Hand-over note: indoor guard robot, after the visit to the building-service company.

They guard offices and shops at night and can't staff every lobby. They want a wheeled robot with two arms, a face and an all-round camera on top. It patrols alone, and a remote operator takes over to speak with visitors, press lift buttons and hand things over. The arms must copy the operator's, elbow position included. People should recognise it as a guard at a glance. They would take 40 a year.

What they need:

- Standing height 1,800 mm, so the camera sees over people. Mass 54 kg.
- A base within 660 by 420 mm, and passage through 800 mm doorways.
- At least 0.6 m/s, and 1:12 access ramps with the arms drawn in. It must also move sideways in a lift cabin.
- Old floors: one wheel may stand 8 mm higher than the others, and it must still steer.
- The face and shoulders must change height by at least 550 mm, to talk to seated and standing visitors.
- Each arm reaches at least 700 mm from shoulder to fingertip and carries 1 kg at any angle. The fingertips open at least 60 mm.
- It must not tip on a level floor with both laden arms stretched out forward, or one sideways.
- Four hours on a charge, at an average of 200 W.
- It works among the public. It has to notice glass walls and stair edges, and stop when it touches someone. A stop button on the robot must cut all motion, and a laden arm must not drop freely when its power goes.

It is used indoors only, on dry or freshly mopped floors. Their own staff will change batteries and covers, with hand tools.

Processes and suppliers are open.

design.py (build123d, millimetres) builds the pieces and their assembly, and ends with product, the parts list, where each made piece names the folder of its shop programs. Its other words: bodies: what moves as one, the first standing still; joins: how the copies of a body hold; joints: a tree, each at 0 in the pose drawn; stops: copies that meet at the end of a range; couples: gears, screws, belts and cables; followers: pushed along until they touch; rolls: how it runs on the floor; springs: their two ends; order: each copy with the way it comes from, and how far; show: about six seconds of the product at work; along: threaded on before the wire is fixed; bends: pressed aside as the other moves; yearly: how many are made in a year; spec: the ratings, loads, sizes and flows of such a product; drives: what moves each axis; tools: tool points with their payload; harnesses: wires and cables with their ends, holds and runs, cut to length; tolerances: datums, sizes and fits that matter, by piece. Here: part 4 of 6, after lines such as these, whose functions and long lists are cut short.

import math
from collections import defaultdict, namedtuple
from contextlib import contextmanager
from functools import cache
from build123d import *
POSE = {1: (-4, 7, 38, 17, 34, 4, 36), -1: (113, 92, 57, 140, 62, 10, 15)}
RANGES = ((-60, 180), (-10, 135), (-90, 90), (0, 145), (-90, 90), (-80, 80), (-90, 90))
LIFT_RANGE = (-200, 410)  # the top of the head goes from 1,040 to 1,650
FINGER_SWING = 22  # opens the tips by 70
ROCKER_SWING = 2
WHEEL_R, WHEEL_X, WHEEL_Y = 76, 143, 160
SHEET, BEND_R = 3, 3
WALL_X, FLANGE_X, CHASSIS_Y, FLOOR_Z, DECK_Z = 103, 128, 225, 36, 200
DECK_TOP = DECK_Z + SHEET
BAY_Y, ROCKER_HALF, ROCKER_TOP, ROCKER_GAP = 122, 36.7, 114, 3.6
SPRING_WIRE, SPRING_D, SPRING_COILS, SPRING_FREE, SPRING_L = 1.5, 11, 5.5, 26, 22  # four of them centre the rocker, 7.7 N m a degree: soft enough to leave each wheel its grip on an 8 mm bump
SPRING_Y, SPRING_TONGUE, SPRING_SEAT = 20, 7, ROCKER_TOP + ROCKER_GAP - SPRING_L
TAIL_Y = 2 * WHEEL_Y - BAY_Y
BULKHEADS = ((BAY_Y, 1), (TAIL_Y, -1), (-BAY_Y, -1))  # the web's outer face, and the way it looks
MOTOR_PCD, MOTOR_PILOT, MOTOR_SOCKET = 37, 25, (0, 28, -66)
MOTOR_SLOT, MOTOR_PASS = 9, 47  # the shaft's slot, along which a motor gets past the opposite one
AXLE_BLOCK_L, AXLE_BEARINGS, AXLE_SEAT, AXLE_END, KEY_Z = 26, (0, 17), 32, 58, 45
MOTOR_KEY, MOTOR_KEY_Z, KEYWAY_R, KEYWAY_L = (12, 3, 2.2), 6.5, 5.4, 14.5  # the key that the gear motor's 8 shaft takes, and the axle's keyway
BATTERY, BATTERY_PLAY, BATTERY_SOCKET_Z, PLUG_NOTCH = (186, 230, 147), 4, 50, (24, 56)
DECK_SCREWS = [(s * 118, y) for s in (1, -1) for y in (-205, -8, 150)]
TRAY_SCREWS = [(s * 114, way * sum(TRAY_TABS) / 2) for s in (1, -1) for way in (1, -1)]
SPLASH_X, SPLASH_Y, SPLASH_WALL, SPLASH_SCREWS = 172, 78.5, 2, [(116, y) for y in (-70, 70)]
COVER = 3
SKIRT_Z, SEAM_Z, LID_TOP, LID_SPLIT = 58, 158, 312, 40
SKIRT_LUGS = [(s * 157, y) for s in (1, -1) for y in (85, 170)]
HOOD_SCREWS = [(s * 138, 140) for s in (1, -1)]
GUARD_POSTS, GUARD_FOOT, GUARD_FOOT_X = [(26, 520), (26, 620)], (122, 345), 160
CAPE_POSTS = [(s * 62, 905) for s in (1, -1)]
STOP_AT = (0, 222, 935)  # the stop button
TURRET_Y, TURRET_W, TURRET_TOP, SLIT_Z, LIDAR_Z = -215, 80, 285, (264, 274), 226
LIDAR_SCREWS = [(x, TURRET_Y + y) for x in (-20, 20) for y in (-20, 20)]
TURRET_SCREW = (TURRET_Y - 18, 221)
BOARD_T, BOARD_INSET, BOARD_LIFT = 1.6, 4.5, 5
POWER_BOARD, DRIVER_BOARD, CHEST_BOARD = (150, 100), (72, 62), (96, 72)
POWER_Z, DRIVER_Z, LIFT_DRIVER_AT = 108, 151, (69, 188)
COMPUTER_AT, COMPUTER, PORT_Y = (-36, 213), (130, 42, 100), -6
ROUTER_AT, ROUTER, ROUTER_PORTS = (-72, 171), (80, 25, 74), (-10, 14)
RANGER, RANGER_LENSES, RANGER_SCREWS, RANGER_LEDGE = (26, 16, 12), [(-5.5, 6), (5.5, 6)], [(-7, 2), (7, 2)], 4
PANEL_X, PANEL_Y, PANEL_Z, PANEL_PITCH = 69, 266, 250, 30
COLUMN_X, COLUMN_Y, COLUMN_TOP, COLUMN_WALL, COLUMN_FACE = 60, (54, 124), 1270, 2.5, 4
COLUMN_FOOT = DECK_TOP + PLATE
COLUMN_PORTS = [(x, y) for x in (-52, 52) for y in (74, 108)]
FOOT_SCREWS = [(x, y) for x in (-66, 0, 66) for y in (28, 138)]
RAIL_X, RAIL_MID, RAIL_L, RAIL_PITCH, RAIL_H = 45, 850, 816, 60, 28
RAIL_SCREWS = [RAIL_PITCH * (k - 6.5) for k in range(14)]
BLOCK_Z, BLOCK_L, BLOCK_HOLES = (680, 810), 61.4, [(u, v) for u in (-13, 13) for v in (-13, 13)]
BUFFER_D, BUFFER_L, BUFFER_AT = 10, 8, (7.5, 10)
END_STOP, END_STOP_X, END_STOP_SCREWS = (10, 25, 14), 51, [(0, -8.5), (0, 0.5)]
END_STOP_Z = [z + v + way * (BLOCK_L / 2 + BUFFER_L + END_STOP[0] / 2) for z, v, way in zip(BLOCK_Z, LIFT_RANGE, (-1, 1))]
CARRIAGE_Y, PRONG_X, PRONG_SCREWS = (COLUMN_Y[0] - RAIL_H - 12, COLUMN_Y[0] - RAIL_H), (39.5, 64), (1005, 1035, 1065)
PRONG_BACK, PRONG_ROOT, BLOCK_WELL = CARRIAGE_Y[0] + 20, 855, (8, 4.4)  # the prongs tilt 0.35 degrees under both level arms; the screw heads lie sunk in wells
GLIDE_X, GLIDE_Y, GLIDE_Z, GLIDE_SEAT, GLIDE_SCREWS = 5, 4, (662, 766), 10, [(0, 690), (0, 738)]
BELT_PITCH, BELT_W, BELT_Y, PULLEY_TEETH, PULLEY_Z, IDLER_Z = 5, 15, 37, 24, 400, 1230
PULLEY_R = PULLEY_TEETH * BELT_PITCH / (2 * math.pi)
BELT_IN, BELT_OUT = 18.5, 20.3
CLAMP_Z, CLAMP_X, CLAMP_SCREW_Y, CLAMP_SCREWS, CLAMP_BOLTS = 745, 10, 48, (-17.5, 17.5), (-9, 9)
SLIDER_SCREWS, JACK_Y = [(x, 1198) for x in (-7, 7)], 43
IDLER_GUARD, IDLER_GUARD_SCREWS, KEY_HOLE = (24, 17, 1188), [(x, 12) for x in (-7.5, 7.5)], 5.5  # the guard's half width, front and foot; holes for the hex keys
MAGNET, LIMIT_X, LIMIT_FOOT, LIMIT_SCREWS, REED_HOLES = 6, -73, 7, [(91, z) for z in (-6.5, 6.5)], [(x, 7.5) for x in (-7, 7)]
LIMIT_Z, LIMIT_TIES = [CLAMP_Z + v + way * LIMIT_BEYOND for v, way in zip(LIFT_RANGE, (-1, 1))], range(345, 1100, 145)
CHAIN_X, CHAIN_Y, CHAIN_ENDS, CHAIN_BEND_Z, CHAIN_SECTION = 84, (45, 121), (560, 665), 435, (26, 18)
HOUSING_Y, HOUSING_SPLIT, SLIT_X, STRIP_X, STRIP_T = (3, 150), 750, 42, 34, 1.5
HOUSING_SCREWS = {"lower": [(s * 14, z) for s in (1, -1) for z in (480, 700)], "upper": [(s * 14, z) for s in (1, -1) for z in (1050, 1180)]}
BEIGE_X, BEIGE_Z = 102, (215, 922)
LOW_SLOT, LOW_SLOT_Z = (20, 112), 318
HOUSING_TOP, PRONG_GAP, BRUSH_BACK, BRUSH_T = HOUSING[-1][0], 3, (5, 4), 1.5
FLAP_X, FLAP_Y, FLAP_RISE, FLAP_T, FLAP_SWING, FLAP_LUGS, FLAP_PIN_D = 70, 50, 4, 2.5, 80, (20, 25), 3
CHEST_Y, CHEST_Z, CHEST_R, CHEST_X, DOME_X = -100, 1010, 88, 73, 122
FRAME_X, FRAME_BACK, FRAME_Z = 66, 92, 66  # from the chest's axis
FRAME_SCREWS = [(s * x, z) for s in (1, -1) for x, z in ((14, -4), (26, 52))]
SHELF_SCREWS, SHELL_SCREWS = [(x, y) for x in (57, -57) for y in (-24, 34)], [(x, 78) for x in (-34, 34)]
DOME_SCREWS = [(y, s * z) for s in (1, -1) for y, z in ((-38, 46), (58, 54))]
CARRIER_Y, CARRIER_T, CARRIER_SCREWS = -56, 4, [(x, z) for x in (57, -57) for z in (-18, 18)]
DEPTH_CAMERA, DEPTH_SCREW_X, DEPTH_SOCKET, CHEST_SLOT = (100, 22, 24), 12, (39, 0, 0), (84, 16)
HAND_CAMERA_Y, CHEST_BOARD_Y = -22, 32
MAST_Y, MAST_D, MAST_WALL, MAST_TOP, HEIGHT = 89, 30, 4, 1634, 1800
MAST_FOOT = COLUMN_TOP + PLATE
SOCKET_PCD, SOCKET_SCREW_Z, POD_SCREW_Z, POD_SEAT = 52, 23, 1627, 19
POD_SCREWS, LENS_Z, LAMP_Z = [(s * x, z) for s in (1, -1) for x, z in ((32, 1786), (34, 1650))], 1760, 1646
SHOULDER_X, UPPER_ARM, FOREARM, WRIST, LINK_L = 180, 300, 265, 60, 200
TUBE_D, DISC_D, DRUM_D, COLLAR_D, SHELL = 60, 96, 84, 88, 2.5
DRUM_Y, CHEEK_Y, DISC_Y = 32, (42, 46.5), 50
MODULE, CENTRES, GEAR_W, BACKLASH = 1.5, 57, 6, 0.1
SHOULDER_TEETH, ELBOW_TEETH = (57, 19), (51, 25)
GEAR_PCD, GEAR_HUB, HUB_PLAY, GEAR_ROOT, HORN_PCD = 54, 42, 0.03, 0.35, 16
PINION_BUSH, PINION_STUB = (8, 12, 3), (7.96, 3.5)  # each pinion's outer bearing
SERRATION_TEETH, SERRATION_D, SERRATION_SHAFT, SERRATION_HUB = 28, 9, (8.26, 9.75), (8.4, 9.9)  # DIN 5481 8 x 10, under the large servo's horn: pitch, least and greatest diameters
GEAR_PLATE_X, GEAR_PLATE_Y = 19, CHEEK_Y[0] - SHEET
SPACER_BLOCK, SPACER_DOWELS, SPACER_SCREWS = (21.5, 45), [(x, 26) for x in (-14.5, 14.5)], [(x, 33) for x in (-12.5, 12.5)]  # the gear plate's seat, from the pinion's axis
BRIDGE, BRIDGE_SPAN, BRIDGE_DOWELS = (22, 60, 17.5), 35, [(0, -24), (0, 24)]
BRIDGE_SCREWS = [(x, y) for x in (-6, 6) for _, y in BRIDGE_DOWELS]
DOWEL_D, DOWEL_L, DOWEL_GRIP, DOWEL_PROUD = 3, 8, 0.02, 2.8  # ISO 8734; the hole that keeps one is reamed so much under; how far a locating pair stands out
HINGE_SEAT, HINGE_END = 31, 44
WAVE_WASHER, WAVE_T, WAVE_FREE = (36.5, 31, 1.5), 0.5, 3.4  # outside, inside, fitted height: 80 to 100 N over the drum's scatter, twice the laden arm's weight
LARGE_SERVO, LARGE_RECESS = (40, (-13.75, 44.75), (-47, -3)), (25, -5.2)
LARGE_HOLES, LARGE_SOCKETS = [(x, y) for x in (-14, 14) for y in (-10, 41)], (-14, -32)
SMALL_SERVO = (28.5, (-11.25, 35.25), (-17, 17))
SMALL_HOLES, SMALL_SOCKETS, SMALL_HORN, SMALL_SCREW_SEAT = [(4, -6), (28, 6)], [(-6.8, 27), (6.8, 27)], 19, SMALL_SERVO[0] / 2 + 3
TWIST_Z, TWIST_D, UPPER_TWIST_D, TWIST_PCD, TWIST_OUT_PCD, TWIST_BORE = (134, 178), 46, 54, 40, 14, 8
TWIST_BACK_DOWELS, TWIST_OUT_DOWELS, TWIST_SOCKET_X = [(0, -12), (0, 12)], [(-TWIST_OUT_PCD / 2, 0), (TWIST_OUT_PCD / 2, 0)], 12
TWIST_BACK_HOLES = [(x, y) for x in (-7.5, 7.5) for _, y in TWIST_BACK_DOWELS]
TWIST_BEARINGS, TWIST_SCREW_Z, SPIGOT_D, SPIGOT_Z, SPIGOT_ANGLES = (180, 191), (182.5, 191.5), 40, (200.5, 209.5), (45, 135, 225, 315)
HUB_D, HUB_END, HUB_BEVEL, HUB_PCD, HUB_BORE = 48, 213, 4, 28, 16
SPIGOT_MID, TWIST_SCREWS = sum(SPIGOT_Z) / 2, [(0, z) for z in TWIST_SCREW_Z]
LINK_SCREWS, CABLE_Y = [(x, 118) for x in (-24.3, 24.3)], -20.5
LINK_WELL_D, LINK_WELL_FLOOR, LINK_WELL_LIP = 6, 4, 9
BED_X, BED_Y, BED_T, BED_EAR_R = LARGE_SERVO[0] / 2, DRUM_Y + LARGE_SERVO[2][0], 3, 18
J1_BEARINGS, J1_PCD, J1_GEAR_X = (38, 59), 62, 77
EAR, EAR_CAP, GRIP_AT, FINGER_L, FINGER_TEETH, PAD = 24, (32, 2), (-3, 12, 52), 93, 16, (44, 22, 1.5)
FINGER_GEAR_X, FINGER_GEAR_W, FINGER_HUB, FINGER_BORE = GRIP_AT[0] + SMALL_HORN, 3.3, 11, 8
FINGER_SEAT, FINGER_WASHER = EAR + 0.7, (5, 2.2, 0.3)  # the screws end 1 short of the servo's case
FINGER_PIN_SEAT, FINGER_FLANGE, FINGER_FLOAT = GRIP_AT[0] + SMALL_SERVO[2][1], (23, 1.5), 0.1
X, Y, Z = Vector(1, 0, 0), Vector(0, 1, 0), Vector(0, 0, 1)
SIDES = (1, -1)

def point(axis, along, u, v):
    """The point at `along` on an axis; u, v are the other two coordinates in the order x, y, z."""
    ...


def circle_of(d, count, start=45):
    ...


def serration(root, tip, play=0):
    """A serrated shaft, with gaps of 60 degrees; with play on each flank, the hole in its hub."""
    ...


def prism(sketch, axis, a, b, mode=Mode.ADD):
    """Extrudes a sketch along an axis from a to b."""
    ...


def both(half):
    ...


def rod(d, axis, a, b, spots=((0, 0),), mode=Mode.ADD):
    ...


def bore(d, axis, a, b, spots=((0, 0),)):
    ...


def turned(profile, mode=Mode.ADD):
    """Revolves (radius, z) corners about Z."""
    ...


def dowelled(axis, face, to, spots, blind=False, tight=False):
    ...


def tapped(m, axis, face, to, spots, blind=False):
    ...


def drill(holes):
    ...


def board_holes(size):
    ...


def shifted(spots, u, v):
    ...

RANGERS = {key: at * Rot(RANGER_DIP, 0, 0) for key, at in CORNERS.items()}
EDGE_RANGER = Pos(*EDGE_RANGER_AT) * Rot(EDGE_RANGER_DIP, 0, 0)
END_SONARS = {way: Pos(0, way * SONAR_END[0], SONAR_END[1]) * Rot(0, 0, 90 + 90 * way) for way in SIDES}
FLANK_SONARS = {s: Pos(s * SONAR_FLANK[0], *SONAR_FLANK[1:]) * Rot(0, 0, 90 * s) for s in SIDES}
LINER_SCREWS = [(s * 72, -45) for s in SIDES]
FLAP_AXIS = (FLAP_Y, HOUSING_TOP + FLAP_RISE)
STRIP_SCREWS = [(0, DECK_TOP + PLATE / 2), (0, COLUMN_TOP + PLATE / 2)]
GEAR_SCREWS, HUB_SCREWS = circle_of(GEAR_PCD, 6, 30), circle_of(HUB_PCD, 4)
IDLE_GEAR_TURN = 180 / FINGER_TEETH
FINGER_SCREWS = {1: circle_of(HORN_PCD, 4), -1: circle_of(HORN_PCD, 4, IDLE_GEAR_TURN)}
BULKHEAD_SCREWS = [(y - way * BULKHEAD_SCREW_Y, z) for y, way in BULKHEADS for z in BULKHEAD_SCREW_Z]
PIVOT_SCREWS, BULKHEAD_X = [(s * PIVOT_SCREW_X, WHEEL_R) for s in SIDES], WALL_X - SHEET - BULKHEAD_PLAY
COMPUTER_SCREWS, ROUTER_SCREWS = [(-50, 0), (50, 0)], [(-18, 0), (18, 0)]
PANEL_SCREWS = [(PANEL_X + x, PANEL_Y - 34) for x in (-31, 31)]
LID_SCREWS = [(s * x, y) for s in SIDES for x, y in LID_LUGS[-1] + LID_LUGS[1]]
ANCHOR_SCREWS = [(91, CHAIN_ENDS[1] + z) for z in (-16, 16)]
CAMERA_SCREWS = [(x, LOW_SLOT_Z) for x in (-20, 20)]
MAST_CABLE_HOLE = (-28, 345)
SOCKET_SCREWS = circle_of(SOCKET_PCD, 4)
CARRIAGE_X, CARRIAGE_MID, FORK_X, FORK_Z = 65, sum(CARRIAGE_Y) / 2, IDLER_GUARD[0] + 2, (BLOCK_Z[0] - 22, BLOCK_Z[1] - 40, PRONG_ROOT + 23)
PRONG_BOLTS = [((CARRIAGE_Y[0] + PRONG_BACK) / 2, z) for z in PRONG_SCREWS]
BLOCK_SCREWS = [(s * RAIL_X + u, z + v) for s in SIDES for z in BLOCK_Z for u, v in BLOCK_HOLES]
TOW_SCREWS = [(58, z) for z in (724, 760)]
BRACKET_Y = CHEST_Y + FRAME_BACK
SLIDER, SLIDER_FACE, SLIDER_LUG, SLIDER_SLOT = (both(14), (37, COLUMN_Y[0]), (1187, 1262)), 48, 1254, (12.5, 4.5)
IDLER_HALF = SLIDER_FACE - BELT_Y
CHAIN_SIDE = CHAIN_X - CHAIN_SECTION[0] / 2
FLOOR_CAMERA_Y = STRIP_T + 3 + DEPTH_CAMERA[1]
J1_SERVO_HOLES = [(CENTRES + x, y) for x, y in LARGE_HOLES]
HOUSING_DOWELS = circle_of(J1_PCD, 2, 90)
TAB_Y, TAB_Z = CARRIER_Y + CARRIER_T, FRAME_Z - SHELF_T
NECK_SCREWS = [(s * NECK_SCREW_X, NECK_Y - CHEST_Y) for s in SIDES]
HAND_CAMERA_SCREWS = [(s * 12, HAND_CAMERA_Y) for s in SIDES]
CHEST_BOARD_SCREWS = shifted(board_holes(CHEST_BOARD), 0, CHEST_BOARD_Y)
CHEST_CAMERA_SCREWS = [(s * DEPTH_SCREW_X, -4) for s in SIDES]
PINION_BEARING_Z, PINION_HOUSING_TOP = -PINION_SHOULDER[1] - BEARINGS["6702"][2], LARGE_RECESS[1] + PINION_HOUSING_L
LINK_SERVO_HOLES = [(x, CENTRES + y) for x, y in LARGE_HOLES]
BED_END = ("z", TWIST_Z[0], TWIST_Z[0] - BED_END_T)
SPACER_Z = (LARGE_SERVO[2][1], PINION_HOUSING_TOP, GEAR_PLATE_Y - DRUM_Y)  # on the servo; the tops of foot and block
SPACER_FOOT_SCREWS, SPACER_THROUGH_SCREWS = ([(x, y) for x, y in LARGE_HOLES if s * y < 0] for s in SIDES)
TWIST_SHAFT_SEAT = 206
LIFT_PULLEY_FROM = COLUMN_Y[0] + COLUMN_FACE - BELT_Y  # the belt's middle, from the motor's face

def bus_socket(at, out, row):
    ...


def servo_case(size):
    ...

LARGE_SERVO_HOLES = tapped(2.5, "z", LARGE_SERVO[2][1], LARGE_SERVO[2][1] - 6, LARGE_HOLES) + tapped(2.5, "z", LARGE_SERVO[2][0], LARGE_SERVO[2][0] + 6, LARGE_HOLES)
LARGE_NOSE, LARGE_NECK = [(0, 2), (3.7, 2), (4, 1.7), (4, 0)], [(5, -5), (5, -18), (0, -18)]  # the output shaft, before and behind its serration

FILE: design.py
SMALL_SERVO_HOLES = [h for s in SIDES for h in tapped(2.5, "x", s * SMALL_SERVO[0] / 2, s * (SMALL_SERVO[0] / 2 - 4), SMALL_HOLES)]
SMALL_SERVO_HOLES += tapped(2, "z", SMALL_SERVO[2][1], SMALL_SERVO[2][1] - 4.5, shifted(circle_of(HORN_PCD, 4), 0, 2 * GRIP_AT[1]))
SMALL_HORN_HOLES = [h for s in SIDES for h in tapped(2, "z", s * SMALL_HORN, s * (SMALL_HORN - 4), circle_of(HORN_PCD, 4))]
TWIST_SERVO_HOLES = [*tapped(3, "z", TWIST_Z[0], TWIST_Z[0] + 6, TWIST_BACK_HOLES), *dowelled("z", TWIST_Z[0], TWIST_Z[0] + 5, TWIST_BACK_DOWELS),
                     *tapped(3, "z", TWIST_Z[1], TWIST_Z[1] - 9, circle_of(TWIST_PCD, 4))]
TWIST_OUTPUT_HOLES = tapped(2.5, "z", TWIST_BEARINGS[0], TWIST_BEARINGS[0] - 5.5, circle_of(TWIST_OUT_PCD, 4)) + dowelled("z", TWIST_BEARINGS[0], TWIST_BEARINGS[0] - 5, TWIST_OUT_DOWELS)


def make_large_servo():
    with BuildPart() as servo:
        servo_case(LARGE_SERVO)
        bore(LARGE_RECESS[0], "z", LARGE_RECESS[1], 0)
        bore(10.06, "z", -18, 0)
        for z in LARGE_SOCKETS:
            bus_socket((0, LARGE_SERVO[1][1], z), Y, X)
        drill(LARGE_SERVO_HOLES)
    return servo.part


def make_large_servo_shaft():
    """The servo's output, with its horn left off."""
    foot = LARGE_NECK[0][1]
    with BuildPart() as shaft:
        turned([*LARGE_NOSE, (LARGE_NOSE[-1][0], foot), *LARGE_NECK])
        prism(serration(*SERRATION_SHAFT), "z", foot, 0)
    return shaft.part


def make_small_servo():
    with BuildPart() as servo:
        servo_case(SMALL_SERVO)
        bore(8.06, "z", *both(SMALL_HORN))
        for s in SIDES:
            bore(21, "z", s * (SMALL_HORN - 4.05), s * SMALL_HORN)
        for at in SMALL_SOCKETS:
            bus_socket((*at, SMALL_SERVO[2][0]), -Z, X)
        drill(SMALL_SERVO_HOLES)
    return servo.part


def make_small_servo_horn():
    with BuildPart() as horn:  # horn in front, idler behind
        rod(8, "z", *both(SMALL_HORN))
        for s in SIDES:
            rod(20.5, "z", s * (SMALL_HORN - 4), s * SMALL_HORN)
        drill(SMALL_HORN_HOLES)
    return horn.part


def make_twist_servo(d):
    with BuildPart() as servo:
        rod(d, "z", *TWIST_Z)
        rod(31.96, "z", TWIST_Z[1], TWIST_BEARINGS[0])
        bore(23.66, "z", TWIST_Z[1] - 10, TWIST_BEARINGS[0])
        bore(28, "z", TWIST_Z[1] + 1, TWIST_BEARINGS[0])
        bore(TWIST_BORE, "z", *TWIST_Z)
        for s in SIDES:
            bus_socket((s * TWIST_SOCKET_X, 0, TWIST_Z[0]), -Z, Y)
        drill(TWIST_SERVO_HOLES)
    return servo.part


def make_twist_servo_output():
    with BuildPart() as output:
        rod(23.6, "z", TWIST_Z[1] - 10, TWIST_BEARINGS[0])
        bore(TWIST_BORE, "z", TWIST_Z[0], TWIST_BEARINGS[0])
        drill(TWIST_OUTPUT_HOLES)
    return output.part


# ================================================================ Places, joints and the order of assembly

PLACES, BODIES, SCREWS = defaultdict(list), defaultdict(list, base=[]), {}
ORDER, JOINS, JOINTS, COUPLES, FOLLOWERS, BENDS, DRIVES, STOPS, SPRINGS, TOOLS = ([] for _ in range(10))
BENCH = [ORDER]
HOME = Location()


def frame(at, z, x=None):
    return Location(Plane(Vector(at), x_dir=x, z_dir=z))


def spot(place, *at):
    return [round(c, 3) for c in (place * Pos(*at)).position]


def heading(place, way, length=1):
    return [round(c * length, 6) for c in (place * Pos(Vector(way).normalized())).position - place.position]


def place_of(copy):
    piece, number = copy.rsplit("-", 1)
    return PLACES[piece][int(number) - 1]


def copy_of(piece, place, body):
    PLACES[piece].append(place)
    BODIES[body].append(f"{piece}-{len(PLACES[piece])}")
    return BODIES[body][-1]


def step(names, place=HOME, way=None, travel=60, **more):
    BENCH[-1].append({"put": list(names), **({"from": heading(place, way), "travel": travel} if way is not None else {}), **more})
    return names


def put(piece, place, body, way=None, travel=60, **more):
    """One copy, in a step of its own; `way` is where it comes from, in its own coordinates."""
    return step([copy_of(piece, place, body)], place, way, travel, **more)[0]


def put_unit(parts, way=None, travel=60, **more):
    return step([copy_of(*part) for part in parts], parts[0][1], way, travel, **more)


@contextmanager
def group(name, place=HOME, way=None, travel=0, **more):
    BENCH.append([])
    yield
    steps = BENCH.pop()
    BENCH[-1].append({"group": name, "steps": steps})
    step([f"@{name}"], place, way, travel, **more)


def screws(kind, d, length, body, place, axis, face, spots, out=1, well=0):
    """Screws whose heads bear at `face` on an axis of `place` and look along it (out = 1) or against it; `well` is how deep they lie.

    Every machine screw is set with medium thread locker.
    """
    piece = f"{kind} screw {'M' * (kind != 'Tapping')}{d}x{length}"
    SCREWS[piece] = (kind, d, length)
    way, head = point(axis, out, 0, 0), face - out * 0.04 * (kind == "Countersunk")
    return step([copy_of(piece, place * frame(point(axis, head, *s), way), body) for s in spots], place, way, length + well + 2)


def clinch_nuts(m, sheet, body, place, axis, face, spots, out):
    """Nuts pressed into the face of a sheet that looks along an axis (out = 1) or against it; the screws pull them into the sheet."""
    way = point(axis, out, 0, 0)
    nuts = step([copy_of(f"Clinch nut M{m}", place * frame(point(axis, face, *s), way), body) for s in spots], place, way, 8)
    JOINS.extend([nut, sheet, "press"] for nut in nuts)


def inserts(name, host, body, place, axis, face, spots, out=1):
    way = point(axis, out, 0, 0)
    melted = step([copy_of(name, place * frame(point(axis, face, *s), way), body) for s in spots], place, way, 10)
    JOINS.extend([insert, host, "press"] for insert in melted)


def pinion_bush(host, place, body):
    JOINS.append([put("Pinion bush", place, body, Z, 10), host, "press"])


def dowels(host, body, place, face, proud, spots, out=1, second="Dowel"):
    """Two pins pressed into a face that looks along Z (out = 1) or against it."""
    pins = step([copy_of(pin, place * frame((*s, face + out * (proud - DOWEL_L)), Z * out, X), body) for pin, s in zip(("Dowel", second), spots)], place, Z * out, DOWEL_L + 2)
    JOINS.extend([pin, host, "press"] for pin in pins)


def bearing(size, place, inner, outer, way, travel=40):
    return put_unit([(f"Bearing {size} inner", place, inner), (f"Bearing {size} outer", place, outer)], way, travel)


def hinge(name, on, moves, place, axis, limits=None, angle=0):
    JOINTS.append({"name": name, "type": "hinge", "on": on, "moves": moves, "at": spot(place), "axis": heading(place, axis), **({"range": [v - angle for v in limits]} if limits else {})})


def drive(joint, by, rated, peak, speed, **more):
    DRIVES.append({"joint": joint, "by": list(by), "rated": round(rated, 1), "peak": round(peak, 1), "speed": round(speed), **more})


def mount_board(name, size, place, body, travel=40, screw=10):
    put(f"{name} spacer", place, body, Z, travel)
    copy = put(name, place * Pos(0, 0, BOARD_LIFT), body, Z, travel)
    screws("Button", 3, screw, body, place, "z", BOARD_LIFT + BOARD_T, board_holes(size), well=15)
    return copy


def tie_mount(on, at, up, along, body="base"):
    copy = put("Tie mount", frame(at, up, along), body, Z, 15)
    JOINS.append([copy, on, "glue"])
    return copy


WHEELS, WHEEL_MOTORS, DRIVERS, MOUNTS, SENSORS = [], {}, {}, {}, {}


def fit_wheel(s, way, body):
    name = f"{'left' if s > 0 else 'right'} {'rear' if way > 0 else 'front'} wheel"
    at = frame((s * WALL_X, way * WHEEL_Y, WHEEL_R), X * s, Y * s)
    face, middle = at * Pos(0, 0, -SHEET), at * Pos(0, 0, WHEEL_X - WALL_X)
    way_out = [[0, 0, 80]] if way > 0 else [[0, -MOTOR_PASS, 0], [-s * 18, 0, 0], [0, -60, 0]]
    motor = put_unit([("Wheel motor", face, body), ("Wheel motor shaft", face, name)], path=[[-s * SHEET, 0, 0], *way_out])
    put("Motor key", at * Pos(0, 0, MOTOR_KEY_Z) * Rot(0, 0, -90), name, Y, 10)
    with group(f"{name} axle", at, Z, 50):
        put("Wheel axle", at, name)
        bearing("6902", at * Pos(0, 0, AXLE_BEARINGS[0]), name, body, -Z)
        bearing("6902", at * Pos(0, 0, AXLE_BEARINGS[1]), name, body, Z, 50)
        put("Axle block", at, body, Z, 65)
    screws("Cap", 4, 35, body, at, "z", AXLE_BLOCK_L, circle_of(MOTOR_PCD, 4))
    put("Key", at * Pos(0, 0, KEY_Z), name, Y, 10)
    hand = "Left" if s * way > 0 else "Right"
    wheel = put_unit([(f"{hand} hand wheel", middle, name), (f"{hand} hand rollers", middle, name)], Z)
    put("Wheel washer", at * Pos(0, 0, AXLE_END + 0.5), name, Z, 20)
    screws("Button", 5, 12, name, at, "z", AXLE_END + 1.7, [(0, 0)])
    hinge(name, body, name, middle, Z * s)
    drive(name, motor, 3.5, 6, 540, brake=True)  # 0.72 m/s. The four brakes hold 90 N: they stop it in 170, or 360 down a 1:12 ramp, too gently to tip it
    WHEELS.append([name, wheel[1]])
    WHEEL_MOTORS[s, way] = motor[0]


def fit_base():
    chassis = put("Chassis", HOME, "base")
    clinch_nuts(5, chassis, "base", HOME, "z", DECK_Z - SHEET, DECK_SCREWS, -1)
    clinch_nuts(5, chassis, "base", HOME, "z", FLOOR_Z + 2 * SHEET, TRAY_SCREWS, 1)
    for s in SIDES:
        fit_wheel(s, -1, "base")
    for y, way in BULKHEADS:
        put("Bulkhead", Pos(0, y, 0) * Rot(0, 0, 90 - 90 * way), "base", Z, 170)
    for s in SIDES:
        screws("Cap", 3, 6, "base", HOME, "x", s * WALL_X, BULKHEAD_SCREWS, s)
    for s in SIDES:
        for way, y in ((-1, -WHEEL_Y - 26), (1, WHEEL_Y)):
            DRIVERS[s, way] = mount_board("Driver board", DRIVER_BOARD, frame((s * (WALL_X - SHEET), y, DRIVER_Z), X * -s, Y * -s), "base")
    with group("rear axle", HOME, -Z, 170):
        put("Rocker", Pos(0, WHEEL_Y, 0), "rocker")
        for s in SIDES:
            JOINS.append([put("Rocker bush", frame((0, WHEEL_Y + s * ROCKER_HALF, WHEEL_R), Y * s), "rocker", Z, 20), "Rocker-1", "press"])
        for s in SIDES:
            fit_wheel(s, 1, "rocker")
        for at in (Pos(s * (WALL_X - SHEET / 2), WHEEL_Y + way * SPRING_Y, SPRING_SEAT) for s in SIDES for way in SIDES):
            SPRINGS.append({"copy": put("Rocker spring", at, "rocker", Z, 30), "from": ["rocker", spot(at)], "to": ["base", spot(at, 0, 0, SPRING_L)]})
    put("Rocker pin", frame((0, TAIL_Y + SHEET, WHEEL_R), -Y, X), "base", -Z, 120)
    screws("Cap", 3, 6, "base", HOME, "y", TAIL_Y + SHEET + 3, PIVOT_SCREWS)
    hinge("rocker", "base", "rocker", Pos(0, WHEEL_Y, WHEEL_R), Y, both(ROCKER_SWING))
    JOINTS.insert(0, {**JOINTS.pop(), "holds_by": "load"})
    STOPS.extend({"joint": "rocker", "at": a, "between": ["Rocker-1", "Chassis-1"]} for a in both(ROCKER_SWING))
    mount_board("Power board", POWER_BOARD, frame((WALL_X, 0, POWER_Z), X, Y), "base", 90)
    with group("deck", HOME, Z, 80):
        clinch_nuts(6, put("Deck", HOME, "base"), "base", HOME, "z", DECK_Z, FOOT_SCREWS, -1)
        for name, at, holes in (("Computer", COMPUTER_AT, COMPUTER_SCREWS), ("Router", ROUTER_AT, ROUTER_SCREWS)):
            put(name, Pos(*at, DECK_TOP), "base", Z, 110)
            screws("Button", 3, 8, "base", Pos(*at), "z", DECK_Z, holes, -1)
        put("Lidar stand", HOME, "base", Z)
        put("Lidar", Pos(0, TURRET_Y, LIDAR_Z), "base", Z)
        screws("Cap", 3, 30, "base", HOME, "z", DECK_Z, LIDAR_SCREWS, -1)
        DRIVERS["lift"] = mount_board("Driver board", DRIVER_BOARD, Pos(*LIFT_DRIVER_AT, DECK_TOP), "base")
        with group("switch panel", HOME, Z, 110):
            put("Switch panel", HOME, "base")
            for name, nut, s in (("Main switch", "Switch nut", -1), ("Charge socket", "Socket nut", 1)):
                at = frame((PANEL_X + s * PANEL_PITCH / 2, PANEL_Y, PANEL_Z), Y, X)
                put(name, at, "base", Z, 30)
                put(nut, at * Pos(0, 0, -2), "base", -Z, 45)
        screws("Button", 3, 6, "base", HOME, "z", DECK_TOP + 2, PANEL_SCREWS)
    screws("Button", 5, 10, "base", HOME, "z", DECK_TOP, DECK_SCREWS)
    with group("battery", HOME, -Z, 180):
        put("Battery tray", HOME, "base")
        put("Battery", Pos(0, 0, FLOOR_Z + SHEET), "base", Z)
        for s in SIDES:
            JOINS.append([put("Battery pad", Pos(s * 33, 62, FLOOR_Z + SHEET + BATTERY[2]), "base", Z, 30), "Battery-1", "glue"])
        x, y, z = BATTERY[0] / 2, BATTERY[1] / 2, FLOOR_Z + SHEET + BATTERY[2] / 2
        for at, out in (((s * u, way * v, z), out) for s in SIDES for way in SIDES for u, v, out in ((x, y - 12, X * s), (x - 12, y, Y * way))):
            JOINS.append([put("Battery side pad", frame(at, out, Z), "base", Z, 20), "Battery-1", "glue"])
    screws("Button", 5, 10, "base", HOME, "z", FLOOR_Z, TRAY_SCREWS, -1)
    for key, (x, y), along in (("trunk", (134, 92), Y), ("forward", (100, -75), Y), ("lidar front", (-26, -140), Y - X), ("lidar side", (-116, -32), 3 * Y - X), ("lidar back", (-134, 92), Y)):
        MOUNTS[key] = tie_mount("Deck-1", (x, y, DECK_TOP), Z, along)
    MOUNTS["front bumper"] = tie_mount(chassis, (64, 10 - CHASSIS_Y, FLOOR_Z + SHEET), Z, Y)
    MOUNTS["rear bumper"] = tie_mount("Bulkhead-2", (-55, TAIL_Y + SHEET, 94), Y, Z)

def fit_column():
    face = COLUMN_Y[0]
    with group("column", HOME, Z, 150):
        put("Column", HOME, "base")
        put("Column foot", HOME, "base", -Z, 30)
        screws("Countersunk", 8, 25, "base", HOME, "z", DECK_TOP, COLUMN_PORTS, -1)
        at = frame((0, face + COLUMN_FACE, PULLEY_Z), -Y, X)
        motor = put_unit([("Lift motor", at, "base"), ("Lift motor shaft", at, "lift pulley")], -Z, 120)
        screws("Button", 4, 10, "base", at, "z", COLUMN_FACE, circle_of(MOTOR_PCD, 4))
        at *= Pos(0, 0, LIFT_PULLEY_FROM)
        put("Key", at, "lift pulley", Y, 10)
        put("Lift pulley", at, "lift pulley", Z)
        screws("Set", 4, 8, "lift pulley", at, "x", 13.5, [(0, 14)])
        put("Idler slider", HOME, "base", -Y)
        screws("Button", 4, 12, "base", HOME, "y", SLIDER_FACE, SLIDER_SCREWS, -1)
        idler = frame((0, BELT_Y, IDLER_Z), -Y, X)
        put_unit([("Idler pulley", idler, "idler"), ("Idler hub", idler, "base")], Z)
        screws("Cap", 6, 30, "base", idler, "z", IDLER_HALF, [(0, 0)])
        put("Lift belt", Pos(0, BELT_Y, (PULLEY_Z + IDLER_Z) / 2), "base", in_place="wound")  # an endless belt, looped over both pulleys with the idler slack
        clamp = Pos(0, 0, CLAMP_Z)
        put("Belt clamp", clamp, "carriage", -Y)
        put("Clamp plate", clamp, "carriage", -Y)
        screws("Cap", 3, 12, "carriage", clamp, "x", BELT_OUT + SHEET, [(CLAMP_SCREW_Y, z) for z in CLAMP_SCREWS])
        for s in SIDES:
            rail = frame((s * RAIL_X, face, RAIL_MID), -Y, Z)
            put("Rail", rail, "base", Z)
            screws("Cap", 4, 16, "base", rail, "z", 9.7, [(x, 0) for x in RAIL_SCREWS])
            for z in BLOCK_Z:
                put("Rail block", rail * Pos(z - RAIL_MID, 0, 0), "carriage", X, COLUMN_TOP + 40 - z)
            for z, way in zip(END_STOP_Z, (-s, s)):
                stop = frame((s * END_STOP_X, face, z), -Y, Z * -s)
                put("End stop", stop, "base", Z, 30)
                screws("Button", 4, 20, "base", stop, "z", END_STOP[2], END_STOP_SCREWS)
                put("Lift buffer", stop * frame((way * END_STOP[0] / 2, *BUFFER_AT), X * way), "base", Z, 12)
        put("Column head", HOME, "base", Z, 30)
        screws("Countersunk", 8, 25, "base", HOME, "z", MAST_FOOT, COLUMN_PORTS)
        screws("Cap", 5, 25, "base", HOME, "z", MAST_FOOT, [(0, JACK_Y)])
        put("Idler guard", HOME, "base", -Y)
        screws("Tapping", 3.5, 19, "base", HOME, "z", MAST_FOOT, IDLER_GUARD_SCREWS)
        put("Carriage", HOME, "carriage", -Y)
        JOINS.append([put("Magnet", frame((-CARRIAGE_X, CARRIAGE_MID, CLAMP_Z), X), "carriage", -Z, 15), "Carriage-1", "glue"])
        for z in LIMIT_Z:
            put("Limit bracket", Pos(0, 0, z), "base", -X)
            screws("Button", 4, 12, "base", Pos(0, 0, z), "x", -COLUMN_X - LIMIT_FOOT, LIMIT_SCREWS, -1)
            reed = frame((LIMIT_X, CARRIAGE_MID, z), -X, Z)
            put("Limit switch", reed, "base", Z, 20)
            screws("Tapping", 2.9, 9.5, "base", reed, "z", 3, REED_HOLES)
        screws("Cap", 4, 12, "carriage", HOME, "y", CARRIAGE_Y[0] + BLOCK_WELL[1], BLOCK_SCREWS, -1, well=BLOCK_WELL[1])
        screws("Cap", 5, 20, "carriage", clamp, "y", CARRIAGE_Y[0], [(CLAMP_X, z) for z in CLAMP_BOLTS], -1)
        put("Strip glide", HOME, "carriage", -Y)
        screws("Cap", 3, 10, "carriage", HOME, "y", GLIDE_SEAT, GLIDE_SCREWS, -1, well=GLIDE_SEAT - GLIDE_Y)
        put("Chain tow arm", HOME, "carriage", X)
        screws("Countersunk", 4, 12, "carriage", HOME, "y", CARRIAGE_Y[0] - 4, TOW_SCREWS, -1)
        put("Chain anchor", HOME, "base", X)
        screws("Cap", 4, 16, "base", HOME, "x", CHAIN_SIDE, ANCHOR_SCREWS)
        put("Energy chain", HOME, "base", X)
        screws("Tapping", 3.5, 13, "base", HOME, "x", CHAIN_SIDE + 3, [(CHAIN_Y[1] - 16, CHAIN_ENDS[1] + z) for z in (-17, -7)])
        with group("floor camera", HOME, -Y, 70):
            put("Camera bracket", HOME, "base")
            at = Pos(0, FLOOR_CAMERA_Y, LOW_SLOT_Z) * Rot(0, 90, 0)
            put("Depth camera", at, "base", -Y, 20)
            screws("Cap", 3, 8, "base", at, "y", 4, [(s * DEPTH_SCREW_X, 0) for s in SIDES])
        screws("Button", 4, 8, "base", HOME, "y", face - 4, CAMERA_SCREWS, -1)
        mast = Pos(0, MAST_Y, MAST_FOOT)
        put("Mast socket", mast, "base", Z)
        screws("Button", 4, 12, "base", mast, "z", 5, SOCKET_SCREWS)
        for k, z in enumerate((330, 445, 560, 675, 815), 1):
            MOUNTS[f"column {k}"] = tie_mount("Column-1", (34, COLUMN_Y[1], z), Y, Z)
        JOINS.append([put("Cable gland", frame((MAST_CABLE_HOLE[0], COLUMN_Y[1], MAST_CABLE_HOLE[1]), Y), "base", Z, 20), "Column-1", "press"])  # rubber, pushed in by hand
        MOUNTS["camera"] = tie_mount("Column-1", (-COLUMN_X, 90, 290), -X, Y)
        MOUNTS["limit 0"] = tie_mount("Column-1", (-10, COLUMN_Y[1], 262), Y, X)
        for k, z in enumerate(LIMIT_TIES, 1):
            MOUNTS[f"limit {k}"] = tie_mount("Column-1", (-COLUMN_X, 110, z), -X, Z)
    screws("Cap", 6, 20, "base", HOME, "z", COLUMN_FOOT, FOOT_SCREWS)
    JOINTS.append({"name": "lift", "type": "slide", "on": "base", "moves": "carriage", "at": [0, face - RAIL_H, CLAMP_Z], "axis": [0, 0, 1], "range": list(LIFT_RANGE),
                   "after": {"left J4": 90 - POSE[1][3]}})  # the hanging hand is raised before the chest goes down
    STOPS.extend({"joint": "lift", "at": v, "between": [f"Rail block-{k}", f"Lift buffer-{k}"]} for k, v in enumerate(LIFT_RANGE, 1))
    hinge("lift pulley", "base", "lift pulley", Pos(0, BELT_Y, PULLEY_Z), -Y)
    hinge("idler", "base", "idler", idler, Z)
    COUPLES.append({"follows": "lift pulley", "drive": "lift", "ratio": math.degrees(1 / PULLEY_R), "between": ["Lift pulley-1", "Belt clamp-1"], "belt": "Lift belt-1"})
    COUPLES.append({"follows": "idler", "drive": "lift pulley", "between": ["Idler pulley-1", "Lift pulley-1"], "belt": "Lift belt-1"})
    drive("lift", motor, 4200 / PULLEY_R, 9000 / PULLEY_R, 150, brake=True)  # its driver stops it when the current shows 100 N more or less than the weight


def fit_housing():
    with group("centre strip", HOME, -Y, 120):
        put("Centre strip", HOME, "base")
        JOINS.append([put("Slot window", frame((0, STRIP_T + 2, LOW_SLOT_Z), -Y, X), "base", -Z, 20), "Centre strip-1", "glue"])
    screws("Button", 4, 8, "base", HOME, "y", 0, STRIP_SCREWS, -1)
    put("Lower housing", HOME, "base", Z, 1130)
    screws("Button", 4, 8, "base", HOME, "y", COLUMN_Y[1] + 4, HOUSING_SCREWS["lower"])
    with group("chest bracket", HOME, -Y, 60):
        bracket = put("Chest bracket", HOME, "carriage")
        clinch_nuts(5, bracket, "carriage", HOME, "y", BRACKET_Y + SHEET, shifted(FRAME_SCREWS, 0, CHEST_Z), 1)
        for s in SIDES:
            clinch_nuts(5, bracket, "carriage", HOME, "x", s * (PRONG_X[0] - SHEET), PRONG_BOLTS, -s)
    for s in SIDES:
        screws("Countersunk", 5, 30, "carriage", HOME, "x", s * PRONG_X[1], PRONG_BOLTS, s)
    with group("upper housing", HOME, Z, 580):
        housing = put("Upper housing", HOME, "base")
        for s in SIDES:
            brush = put("Slit brush", Pos(s * SLIT_X, HOUSING_Y[0] + COVER + BRUSH_BACK[1] / 2, HOUSING_SPLIT) * Rot(0, 0, 90 - 90 * s), "base", -Z, 560)
            JOINS.append([brush, housing, "glue"])
            BENDS.append([brush, bracket])
    screws("Button", 4, 8, "base", HOME, "y", COLUMN_Y[1] + 4, HOUSING_SCREWS["upper"])
    flap = put("Lift flap", Pos(0, *FLAP_AXIS), "flap", Z, 20)
    JOINS.append([put("Flap pin", frame((-FLAP_LUGS[1], *FLAP_AXIS), X), "base", Z), housing, "glue"])
    hinge("flap", "base", "flap", place_of(flap), -X, (0, FLAP_SWING))
    STOPS.extend({"joint": "flap", "at": a, "between": [flap, housing]} for a in (0, FLAP_SWING))
    FOLLOWERS.append({"joint": "flap", "between": [flap, "Carriage-1"], "toward": -1})
    for s in SIDES:
        panel = put("Beige panel", frame((s * (SLIT_X + BEIGE_X) / 2, HOUSING_Y[0], BEIGE_Z[0]), -Y, X), "base", Z)
        JOINS.append([panel, "Lower housing-1", "glue"])


def fit_mast():
    at = Pos(0, MAST_Y, 0)
    put("Mast", at * Pos(0, 0, MAST_FOOT), "base", Z)
    for a in (45, 135):
        screws("Set", 4, 6, "base", at * Rot(0, 0, a), "x", MAST_D / 2 + 6, [(0, MAST_FOOT + SOCKET_SCREW_Z)])
    put("Rear pod", at, "base", Y)
    screws("Button", 3, 8, "base", at, "y", POD_SEAT, [(0, POD_SCREW_Z)])
    put("Mast camera", at * Pos(0, 0, LENS_Z), "base", -Y)
    with group("pod front", HOME, -Y, 60):
        put("Front pod", at, "base")
        lamp = at * frame((0, -45, LAMP_Z), -Y, X)
        put("Status lamp", lamp, "base", Z, 30)
        put("Lamp nut", lamp * Pos(0, 0, -7), "base", -Z, 45)
    screws("Tapping", 2.9, 13, "base", at, "y", 4, POD_SCREWS)


def fit_sensor(piece, at):
    sensor = put(piece, at, "base", Y, 20)
    screws("Button", 3, 8, "base", at, "z", -RANGER_LEDGE, RANGER_SCREWS, -1)
    return sensor


def fit_covers():
    put("Splash guard", HOME, "base", -Z, 170)
    screws("Button", 4, 8, "base", HOME, "z", FLOOR_Z - COVER, SPLASH_SCREWS, -1)
    for way, end in ((-1, "Front"), (1, "Rear")):
        with group(f"{end.lower()} skirt", HOME, Y * way, 320):
            skirt = put(f"{end} skirt", HOME, "base")
            SENSORS.update({(s, way): fit_sensor("Range sensor", RANGERS[s, way]) for s in SIDES})
            if way < 0:
                SENSORS.update({("flank", s): fit_sensor("Sonar", FLANK_SONARS[s]) for s in SIDES})
            bumper = put(f"{end} bumper", HOME, "base", -Z)
            SENSORS["sonar", way] = fit_sensor("Sonar", END_SONARS[way])
            SENSORS["contact", way] = put("Safety edge", Rot(0, 0, 90 + 90 * way), "base", -Y)
            JOINS.extend([[bumper, skirt, "glue"], [SENSORS["contact", way], bumper, "glue"]])
            if way < 0:
                SENSORS["edge"] = fit_sensor("Range sensor", EDGE_RANGER)
        screws("Tapping", 3.5, 13, "base", HOME, "z", DECK_TOP, [(x, way * y) for x, y in SKIRT_LUGS])
    with group("front lid", path=[[0, 0, 130], [0, -320, 0]]):
        put("Front lid", HOME, "base")
        JOINS.extend([put(f"{hand} window", HOME, "base", -Y, 120), "Front lid-1", "glue"] for hand in ("Left", "Right"))
    put("Rear lid", HOME, "base", path=[[0, 0, 4], [0, 280, 0]])
    screws("Button", 3, 8, "base", HOME, "z", DECK_TOP + 4, LID_SCREWS)
    put("Lidar turret", HOME, "base", Z, 120)
    for s in SIDES:
        screws("Tapping", 2.9, 9.5, "base", HOME, "x", s * TURRET_W / 2, [TURRET_SCREW], s)
    put("Well liner", HOME, "base", path=[[0, 0, 120], [0, -320, 0]])
    screws("Button", 3, 8, "base", HOME, "z", DECK_TOP + 4, LINER_SCREWS)
    put("Rear hood", HOME, "base", Y, 220)
    screws("Tapping", 3.5, 13, "base", HOME, "z", LID_TOP + COVER, HOOD_SCREWS)
    for s, hand in zip(SIDES, ("Left", "Right")):
        put(f"{hand} guard", HOME, "base", X * s, 220)
        screws("Tapping", 3.5, 13, "base", HOME, "y", HOUSING_Y[1] + COVER, [(s * x, z) for x, z in GUARD_POSTS])
        screws("Tapping", 3.5, 13, "base", HOME, "x", s * (GUARD_FOOT_X + COVER), [GUARD_FOOT], s, well=12)
    with group("cape", HOME, Y, 160):
        put("Cape", HOME, "base")
        put("Stop button", frame(STOP_AT, Y, X), "base", Z, 40)
        put("Stop button nut", frame(STOP_AT, Y, X) * Pos(0, 0, -COVER), "base", -Z, 200)
    screws("Tapping", 3.5, 13, "base", HOME, "y", HOUSING_Y[1] + COVER, CAPE_POSTS)


CHEST = Pos(0, CHEST_Y, CHEST_Z)
# Rated and peak N m, degrees a second. The level arm with its payload asks 18 N m of J1 and J2, 7.6 of J3 and J4, and 2.3 of J6
LARGE_RATING, SMALL_RATING, TWIST_RATINGS, MESH_LOSS = (6.5, 13, 168), (2.5, 6.4, 96), {"Upper twist servo": (7.8, 18, 120), "Twist servo": (5, 11, 120)}, 0.95
Arm = namedtuple("Arm", "shoulder upper elbow fore yoke wrist palm")
SERVOS = defaultdict(list)  # each arm's chain, from J1 to the gripper


def arm_frames(s):
    q = POSE[s]
    shoulder = CHEST * Pos(s * SHOULDER_X, 0, 0) * Rot(-q[0], 0, 0) * Rot(0, 180, 0)
    upper = shoulder * Rot(0, -s * q[1], 0)
    elbow = upper * Pos(0, 0, UPPER_ARM) * Rot(0, 0, s * (q[2] - 90))
    fore = elbow * Rot(0, s * q[3], 0)
    yoke = fore * Pos(0, 0, FOREARM) * Rot(0, 0, -s * q[4])
    wrist = yoke * Rot(0, s * q[5], 0)
    return Arm(shoulder, upper, elbow, fore, yoke, wrist, wrist * Pos(0, 0, WRIST) * Rot(-q[6], 0, 0))


ARMS = {s: arm_frames(s) for s in SIDES}
HAND = {1: "left", -1: "right"}


def arm_axis(s, k, on, moves, place, axis):
    name = f"{HAND[s]} J{k}"
    hinge(name, on, moves, place, axis, RANGES[k - 1], POSE[s][k - 1])
    return name


def pinion_turn(teeth, wheel_turn):
    """Where the pinion's first tooth points when the wheel's is so far from the line of centres."""
    return 180 + 180 / teeth[1] - wheel_turn * teeth[0] / teeth[1]


def geared(joint, servo, on, place, axis, teeth, gears):
    """A servo with a spur stage. Its multi-turn encoder knows the joint's angle after a power cut."""
    ratio, (rated, peak, speed) = teeth[0] / teeth[1], LARGE_RATING
    hinge(f"{joint} pinion", on, f"{joint} pinion", place, axis)
    COUPLES.append({"follows": f"{joint} pinion", "drive": joint, "ratio": ratio, "between": gears})
    drive(joint, servo, rated * ratio * MESH_LOSS, peak * ratio * MESH_LOSS, speed / ratio)


def fit_pinion(piece, place, spinner, body, travel=20):
    """A pinion with its ball bearing; the serration is greased."""
    with group(spinner, place, Z, travel):
        gear = put(piece, place, spinner)
        bearing("6702", place * Pos(0, 0, PINION_BEARING_Z), spinner, body, -Z, 10)
    return gear


def fit_shelf(at, inside, outside=()):
    """A shelf with the nuts on its two faces."""
    shelf = put("Chest shelf", at, "carriage")
    clinch_nuts(3, shelf, "carriage", at, "z", TAB_Z, inside, -1)
    if outside:
        clinch_nuts(3, shelf, "carriage", at, "z", FRAME_Z, outside, 1)


def fit_chest_side(s):
    """A cheek with its drive, dome and shoulder, built on the bench, where its inside lies open."""
    at, body, spinner = CHEST * frame((0, 0, 0), X * s, Y), f"{HAND[s]} shoulder", f"{HAND[s]} J1 pinion"
    axis, turn = at * Pos(CENTRES, 0, FRAME_X + SHEET), at * Rot(0, 0, -s * POSE[s][0])
    shaft = axis * Rot(0, 0, pinion_turn(SHOULDER_TEETH, -s * POSE[s][0]))
    put(f"{HAND[s].title()} chest cheek", CHEST, "carriage")
    with group(f"{body} bearings", at, -Z, 80):
        dowels(put("Shoulder housing", at, "carriage"), "carriage", at, FRAME_X, DOWEL_PROUD, HOUSING_DOWELS, second="Diamond pin")
        bearing("6805", at * Pos(0, 0, J1_BEARINGS[0]), body, "carriage", Z)
        put("Shoulder spacer", at, "carriage", Z, 30)
        bearing("6805", at * Pos(0, 0, J1_BEARINGS[1]), body, "carriage", Z)
    screws("Button", 3, 8, "carriage", at, "z", FRAME_X + SHEET, circle_of(J1_PCD, 4))
    servo = put_unit([("Large servo", axis * Rot(0, 0, 90 - 90 * s), "carriage"), ("Large servo shaft", shaft, spinner)], -Z, 80)
    put("Pinion housing", axis, "carriage", Z, 20)
    screws("Cap", 2.5, 8, "carriage", CHEST, "x", s * (FRAME_X + SHEET), J1_SERVO_HOLES, s)
    gear = fit_pinion("Chest pinion", shaft, spinner, "carriage", 30)
    with group(f"{HAND[s]} pinion bridge", axis, Z, 30):
        bridge = put("Pinion bridge", axis, "carriage")
        pinion_bush(bridge, axis * Pos(0, 0, BRIDGE[2] - PINION_BUSH[2]), "carriage")
        dowels(bridge, "carriage", axis, 0, DOWEL_PROUD, BRIDGE_DOWELS, -1, second="Diamond pin")
    screws("Cap", 3, 20, "carriage", axis, "z", BRIDGE[2], BRIDGE_SCREWS)
    with group(f"{HAND[s]} dome", at, Z, 60):
        inserts("Insert", put("Chest dome", at, "carriage"), "carriage", at, "z", FRAME_X + SHEET, DOME_SCREWS, -1)
    screws("Cap", 3, 6, "carriage", at, "z", FRAME_X, DOME_SCREWS, -1)
    with group(body, at, Z, 110):
        shoulder = put(body.capitalize(), ARMS[s].shoulder, body)
        inserts("Insert M4", shoulder, body, turn, "z", J1_GEAR_X + GEAR_W, GEAR_SCREWS, -1)
        wheel = put("Shoulder wheel", turn * frame((0, 0, J1_GEAR_X + GEAR_W), -Z, X), body, Z, 20)
        put("Shoulder shaft", turn, body, -Z, 20)
        screws("Button", 4, 16, body, turn, "z", J1_GEAR_X - 3, GEAR_SCREWS, -1)
        fit_drum(shoulder, body, f"{HAND[s]} upper arm", "Shoulder wheel")
    JOINS.append([put("Circlip", turn * Pos(0, 0, J1_BEARINGS[0] - 1.2), body, -Z, 10), f"Shoulder shaft-{len(PLACES['Shoulder shaft'])}", "snap"])
    geared(arm_axis(s, 1, "carriage", body, at * Pos(0, 0, FRAME_X), Z * -s), servo, "carriage", shaft, Z * s, SHOULDER_TEETH, [gear, wheel])
    SERVOS[s].append(servo[0])


def fit_chest():
    for s in SIDES:
        with group(f"{HAND[s]} chest side", HOME, -Y, 60):
            fit_chest_side(s)
        screws("Cap", 5, 8, "carriage", CHEST, "y", FRAME_BACK - SHEET, [p for p in FRAME_SCREWS if s * p[0] > 0], -1)
    with group("lower shelf", HOME, -Z, 60):
        fit_shelf(CHEST * Rot(0, 180, 0), SHELL_SCREWS, CHEST_BOARD_SCREWS)
        put("Hand camera", CHEST * Pos(0, HAND_CAMERA_Y, -FRAME_Z), "carriage", -Z, 20)
        screws("Button", 3, 8, "carriage", CHEST, "z", -TAB_Z, HAND_CAMERA_SCREWS)
        mount_board("Chest board", CHEST_BOARD, CHEST * Pos(0, CHEST_BOARD_Y, -TAB_Z), "carriage", screw=12)
    screws("Button", 3, 6, "carriage", CHEST, "z", -FRAME_Z, SHELF_SCREWS, -1)
    with group("depth camera", HOME, -Y, 100):
        put("Camera carrier", CHEST, "carriage")
        put("Depth camera", CHEST * Pos(0, CARRIER_Y, CHEST_CAMERA_SCREWS[0][1]), "carriage", -Y, 20)
        screws("Cap", 3, 8, "carriage", CHEST, "y", TAB_Y, CHEST_CAMERA_SCREWS)
    screws("Button", 3, 8, "carriage", CHEST, "y", CARRIER_Y, CARRIER_SCREWS, -1)
    with group("upper shelf", HOME, Z, 60):
        fit_shelf(CHEST, SHELL_SCREWS + NECK_SCREWS)
    screws("Button", 3, 6, "carriage", CHEST, "z", FRAME_Z, SHELF_SCREWS)


DRUM_WHEELS = {}


def fit_drum(drum, body, link, wheel):
    """Wheel, flange, shaft and bearings of a shoulder's or elbow's drum."""
    at = place_of(drum)
    geared_side, plain_side = at * frame((0, DRUM_Y, 0), Y, Z), at * frame((0, -DRUM_Y, 0), -Y, Z)
    inserts("Insert M4", drum, body, geared_side, "z", 0, GEAR_SCREWS)
    DRUM_WHEELS[body] = put(wheel, geared_side, body, Z, 30)
    screws("Countersunk", 4, 12, body, geared_side, "z", GEAR_W, GEAR_SCREWS)
    put("Bearing flange", plain_side, body, Z, 30)
    screws("Tapping", 2.9, 9.5, body, plain_side, "z", 3, circle_of(GEAR_PCD, 3, 0))
    put("Hinge shaft", at * frame((0, 0, 0), Y, Z), link, Z, 100)
    put("Wave washer", plain_side * Pos(0, 0, HINGE_SEAT - DRUM_Y - WAVE_WASHER[2]), body, Z, 30)
    for side in (geared_side, plain_side):
        bearing("6805", side * Pos(0, 0, HINGE_SEAT - DRUM_Y), link, body, Z, 30)


def open_link(s, k, at, on, body, beyond, axis, teeth, pinion, twist):
    """An upper arm or forearm on axis k, without its box shell: the cables go in next."""
    for way in SIDES:
        put("Hinge shim", at * frame((0, way * (DRUM_Y + GEAR_W), 0), Y * way), body, Z, 20)
    spinner, out = f"{HAND[s]} J{k} pinion", at * frame((0, DRUM_Y, CENTRES), Y, Z)
    case, shaft, size = out * Rot(0, 0, -90), out * Rot(0, 0, pinion_turn(teeth, -axis.Y * POSE[s][k - 1])), "Upper twist servo" if k == 2 else "Twist servo"
    with group(f"{body} drives", at, -Y, 90):
        put("Twist housing", at, body)
        bearing("6804", at * Pos(0, 0, TWIST_BEARINGS[1]), beyond, body, -Z)
        put("Twist spacer", at, body, -Z, 30)
        put("Twist collar", at, beyond, -Z, 30)
        bearing("6804", at * Pos(0, 0, TWIST_BEARINGS[0]), beyond, body, -Z)
        twister = put_unit([(size, at, body), (f"{size} output", twist, beyond)], -Z, 20)
        screws("Cap", 3, 25, body, at, "z", LINK_L - 4, circle_of(TWIST_PCD, 4))
        with group(f"{beyond} shaft", twist, Z, 30):
            dowels(put("Twist shaft", twist, beyond), beyond, twist, TWIST_BEARINGS[0], DOWEL_L / 2, TWIST_OUT_DOWELS, -1)
        screws("Cap", 2.5, 30, beyond, twist, "z", TWIST_SHAFT_SEAT, circle_of(TWIST_OUT_PCD, 4))
        with group(f"{body} frame", at, -Z, 20):
            dowels(put("Link frame", at, body), body, at, TWIST_Z[0], DOWEL_PROUD, TWIST_BACK_DOWELS, second="Diamond pin")
        screws("Cap", 3, 10, body, at, "z", BED_END[2], TWIST_BACK_HOLES, -1)
        servo = put_unit([("Large servo", case, body), ("Large servo shaft", shaft, spinner)], Z)
        screws("Cap", 2.5, 8, body, at, "y", BED_Y - BED_T, LINK_SERVO_HOLES, -1)  # tightened once the gear plate has centred the servo by its spacer
        put("Pinion housing", case, body, Z, 20)
        with group(f"{body} spacer", case, Z, 20):
            dowels(put("Gear plate spacer", case, body), body, case, SPACER_Z[2], DOWEL_PROUD, SPACER_DOWELS)
        screws("Countersunk", 2.5, 6, body, case, "z", SPACER_Z[1], SPACER_FOOT_SCREWS)
    gear = fit_pinion(pinion, shaft, spinner, body)
    with group(f"{body} gear plate", at, Y, 20):
        pinion_bush(put("Gear plate", at, body), at * frame((0, GEAR_PLATE_Y, CENTRES), Y), body)
    screws("Countersunk", 3, 10, body, case, "z", SPACER_Z[2] + SHEET, SPACER_SCREWS)
    screws("Countersunk", 2.5, 18, body, case, "z", SPACER_Z[2] + SHEET, SPACER_THROUGH_SCREWS)
    shell = put("Link plain shell", at, body, -Y)
    screws("Button", 5, 12, body, at, "y", -CHEEK_Y[1], [(0, 0)], -1)
    screws("Button", 3, 8, body, at, "y", 1 - TUBE_D / 2, TWIST_SCREWS, -1)
    geared(arm_axis(s, k, on, body, at, axis), servo, body, out, Z * axis.Y, teeth, [gear, DRUM_WHEELS[on]])
    drive(arm_axis(s, k + 1, body, beyond, at * Pos(0, 0, LINK_L), Z * (s if k == 2 else -s)), twister, *TWIST_RATINGS[size])
    SERVOS[s] += [servo[0], twister[0]]
    return shell


def close_link(at, body, plain_shell):
    shell = put("Link box shell", at, body, path=[heading(at, Y, 60)] + [heading(at, X, 120)] * ("forearm" in body))
    screws("Button", 5, 12, body, at, "y", CHEEK_Y[1], [(0, 0)])
    screws("Tapping", 2.9, 13, body, at, "y", LINK_WELL_FLOOR, LINK_SCREWS, well=25)
    screws("Button", 3, 8, body, at, "y", TUBE_D / 2 - 1, TWIST_SCREWS)
    for way, cheek in ((1, shell), (-1, plain_shell)):
        JOINS.append([put("Joint disc", at * frame((0, way * DISC_Y, 0), Y * way, X * -way), body, Z, 20), cheek, "snap"])


def fit_hub(neck, body, length):
    at = place_of(neck) * Pos(0, 0, -length)
    inserts("Insert M4", neck, body, at, "z", HUB_END, HUB_SCREWS, -1)
    put("Twist hub", at, body, -Z, 20)
    screws("Countersunk", 4, 10, body, at, "z", SPIGOT_Z[1], HUB_SCREWS, -1, well=9)


def spigot_screws(at, body, length):
    for a in SPIGOT_ANGLES:
        screws("Countersunk", 3, 10, body, at * Rot(0, 0, a), "x", HUB_D / 2, [(0, SPIGOT_MID - length)], well=6)


def small_servo(at, case, horn, way, horn_at=None):
    return put_unit([("Small servo", at, case), ("Small servo horn", horn_at or at, horn)], way, 45)

def fit_hand(s):
    arm, (yoke, wrist, palm, thumb, mate) = ARMS[s], (f"{HAND[s]} {n}" for n in ("yoke", "wrist", "palm", "driven finger", "idle finger"))
    horn_screws = circle_of(HORN_PCD, 4)
    pivots = [arm.palm * Pos(0, way * GRIP_AT[1], GRIP_AT[2]) for way in SIDES]
    swing = arm.wrist * Pos(0, 0, WRIST)
    with group(f"{HAND[s]} hand", arm.yoke, Z, 12):
        hand = put("Palm", arm.palm, palm)
        swinger = small_servo(arm.palm * frame((0, 0, 0), X, Y), palm, wrist, -Z, swing * frame((0, 0, 0), X, Y))
        for way in SIDES:
            screws("Cap", 2.5, 6, palm, place_of(swinger[0]), "x", way * SMALL_SCREW_SEAT, SMALL_HOLES, way)
        gripper = small_servo(arm.palm * frame(GRIP_AT, X, Z), palm, thumb, -Z)
        screws("Cap", 2.5, 6, palm, place_of(gripper[0]), "x", SMALL_SCREW_SEAT, SMALL_HOLES)
        pin = pivots[1] * frame((FINGER_PIN_SEAT, 0, 0), X, Y)
        put("Finger pin", pin, palm, Z, 20)
        screws("Countersunk", 2, 5, palm, pin, "z", FINGER_FLANGE[1], horn_screws)
        gears = [put("Finger gear", at * frame((FINGER_GEAR_X, 0, 0), X, Y) * Rot(0, 0, turn), body, Z, 20) for at, turn, body in zip(pivots, (0, IDLE_GEAR_TURN), (thumb, mate))]
        for way, at, piece, body in zip(SIDES, pivots, ("Driven finger", "Idle finger"), (thumb, mate)):
            with group(body, at, X, 60):
                shell = put(piece, at, body)
                face = at * frame((0, way * (PAD[2] + 0.1 - GRIP_AT[1]), FINGER_L - PAD[1] / 2), Y * -way, X)
                JOINS.append([put("Finger pad", face, body, Z, 20), shell, "glue"])
            step([copy_of("Finger washer", at * frame(point("x", FINGER_SEAT, *p), X), body) for p in FINGER_SCREWS[way]], at, X, 10)
            screws("Cap", 2, 12 if way > 0 else 8, body, at, "x", FINGER_SEAT + FINGER_WASHER[2], FINGER_SCREWS[way])
        screws("Button", 5, 8, palm, pivots[1], "x", EAR + FINGER_FLOAT, [(0, 0)])
        with group(wrist, arm.wrist, -Z, 60):
            put("Wrist link", arm.wrist, wrist)
            bender = small_servo(arm.wrist * frame((0, 0, 0), -Y, X), wrist, yoke, -Z, arm.yoke * frame((0, 0, 0), -Y, X))
            for way in SIDES:
                screws("Cap", 2.5, 6, wrist, place_of(bender[0]), "x", way * SMALL_SCREW_SEAT, SMALL_HOLES, way)
        for way in SIDES:
            screws("Cap", 2, 6, wrist, swing, "x", way * (SMALL_HORN + 3), horn_screws[::1 + (way < 0)], way)
        with group(yoke, arm.yoke, -Z, 60):
            fit_hub(put("Wrist yoke", arm.yoke, yoke), yoke, FOREARM)
        for way in SIDES:
            screws("Cap", 2, 6, yoke, arm.yoke, "y", way * (SMALL_HORN + 3), horn_screws[::1 + (way > 0)], way)
    spigot_screws(arm.yoke, yoke, FOREARM)
    drive(arm_axis(s, 6, yoke, wrist, arm.yoke, Y * s), bender, *SMALL_RATING)
    drive(arm_axis(s, 7, wrist, palm, swing, -X), swinger, *SMALL_RATING)
    hinge(f"{HAND[s]} gripper", palm, thumb, pivots[0] * Pos(SMALL_HORN, 0, 0), -X, (0, FINGER_SWING))
    hinge(mate, palm, mate, pivots[1] * Pos(SMALL_HORN, 0, 0), X, (0, FINGER_SWING))
    COUPLES.append({"follows": mate, "drive": f"{HAND[s]} gripper", "ratio": 1, "between": gears[::-1]})
    drive(f"{HAND[s]} gripper", gripper, *SMALL_RATING)
    TOOLS.append({"on": hand, "at": spot(arm.palm, 0, 0, GRIP_AT[2] + FINGER_L - PAD[1] / 2), "payload_kg": 1})
    SERVOS[s] += [bender[0], swinger[0], gripper[0]]
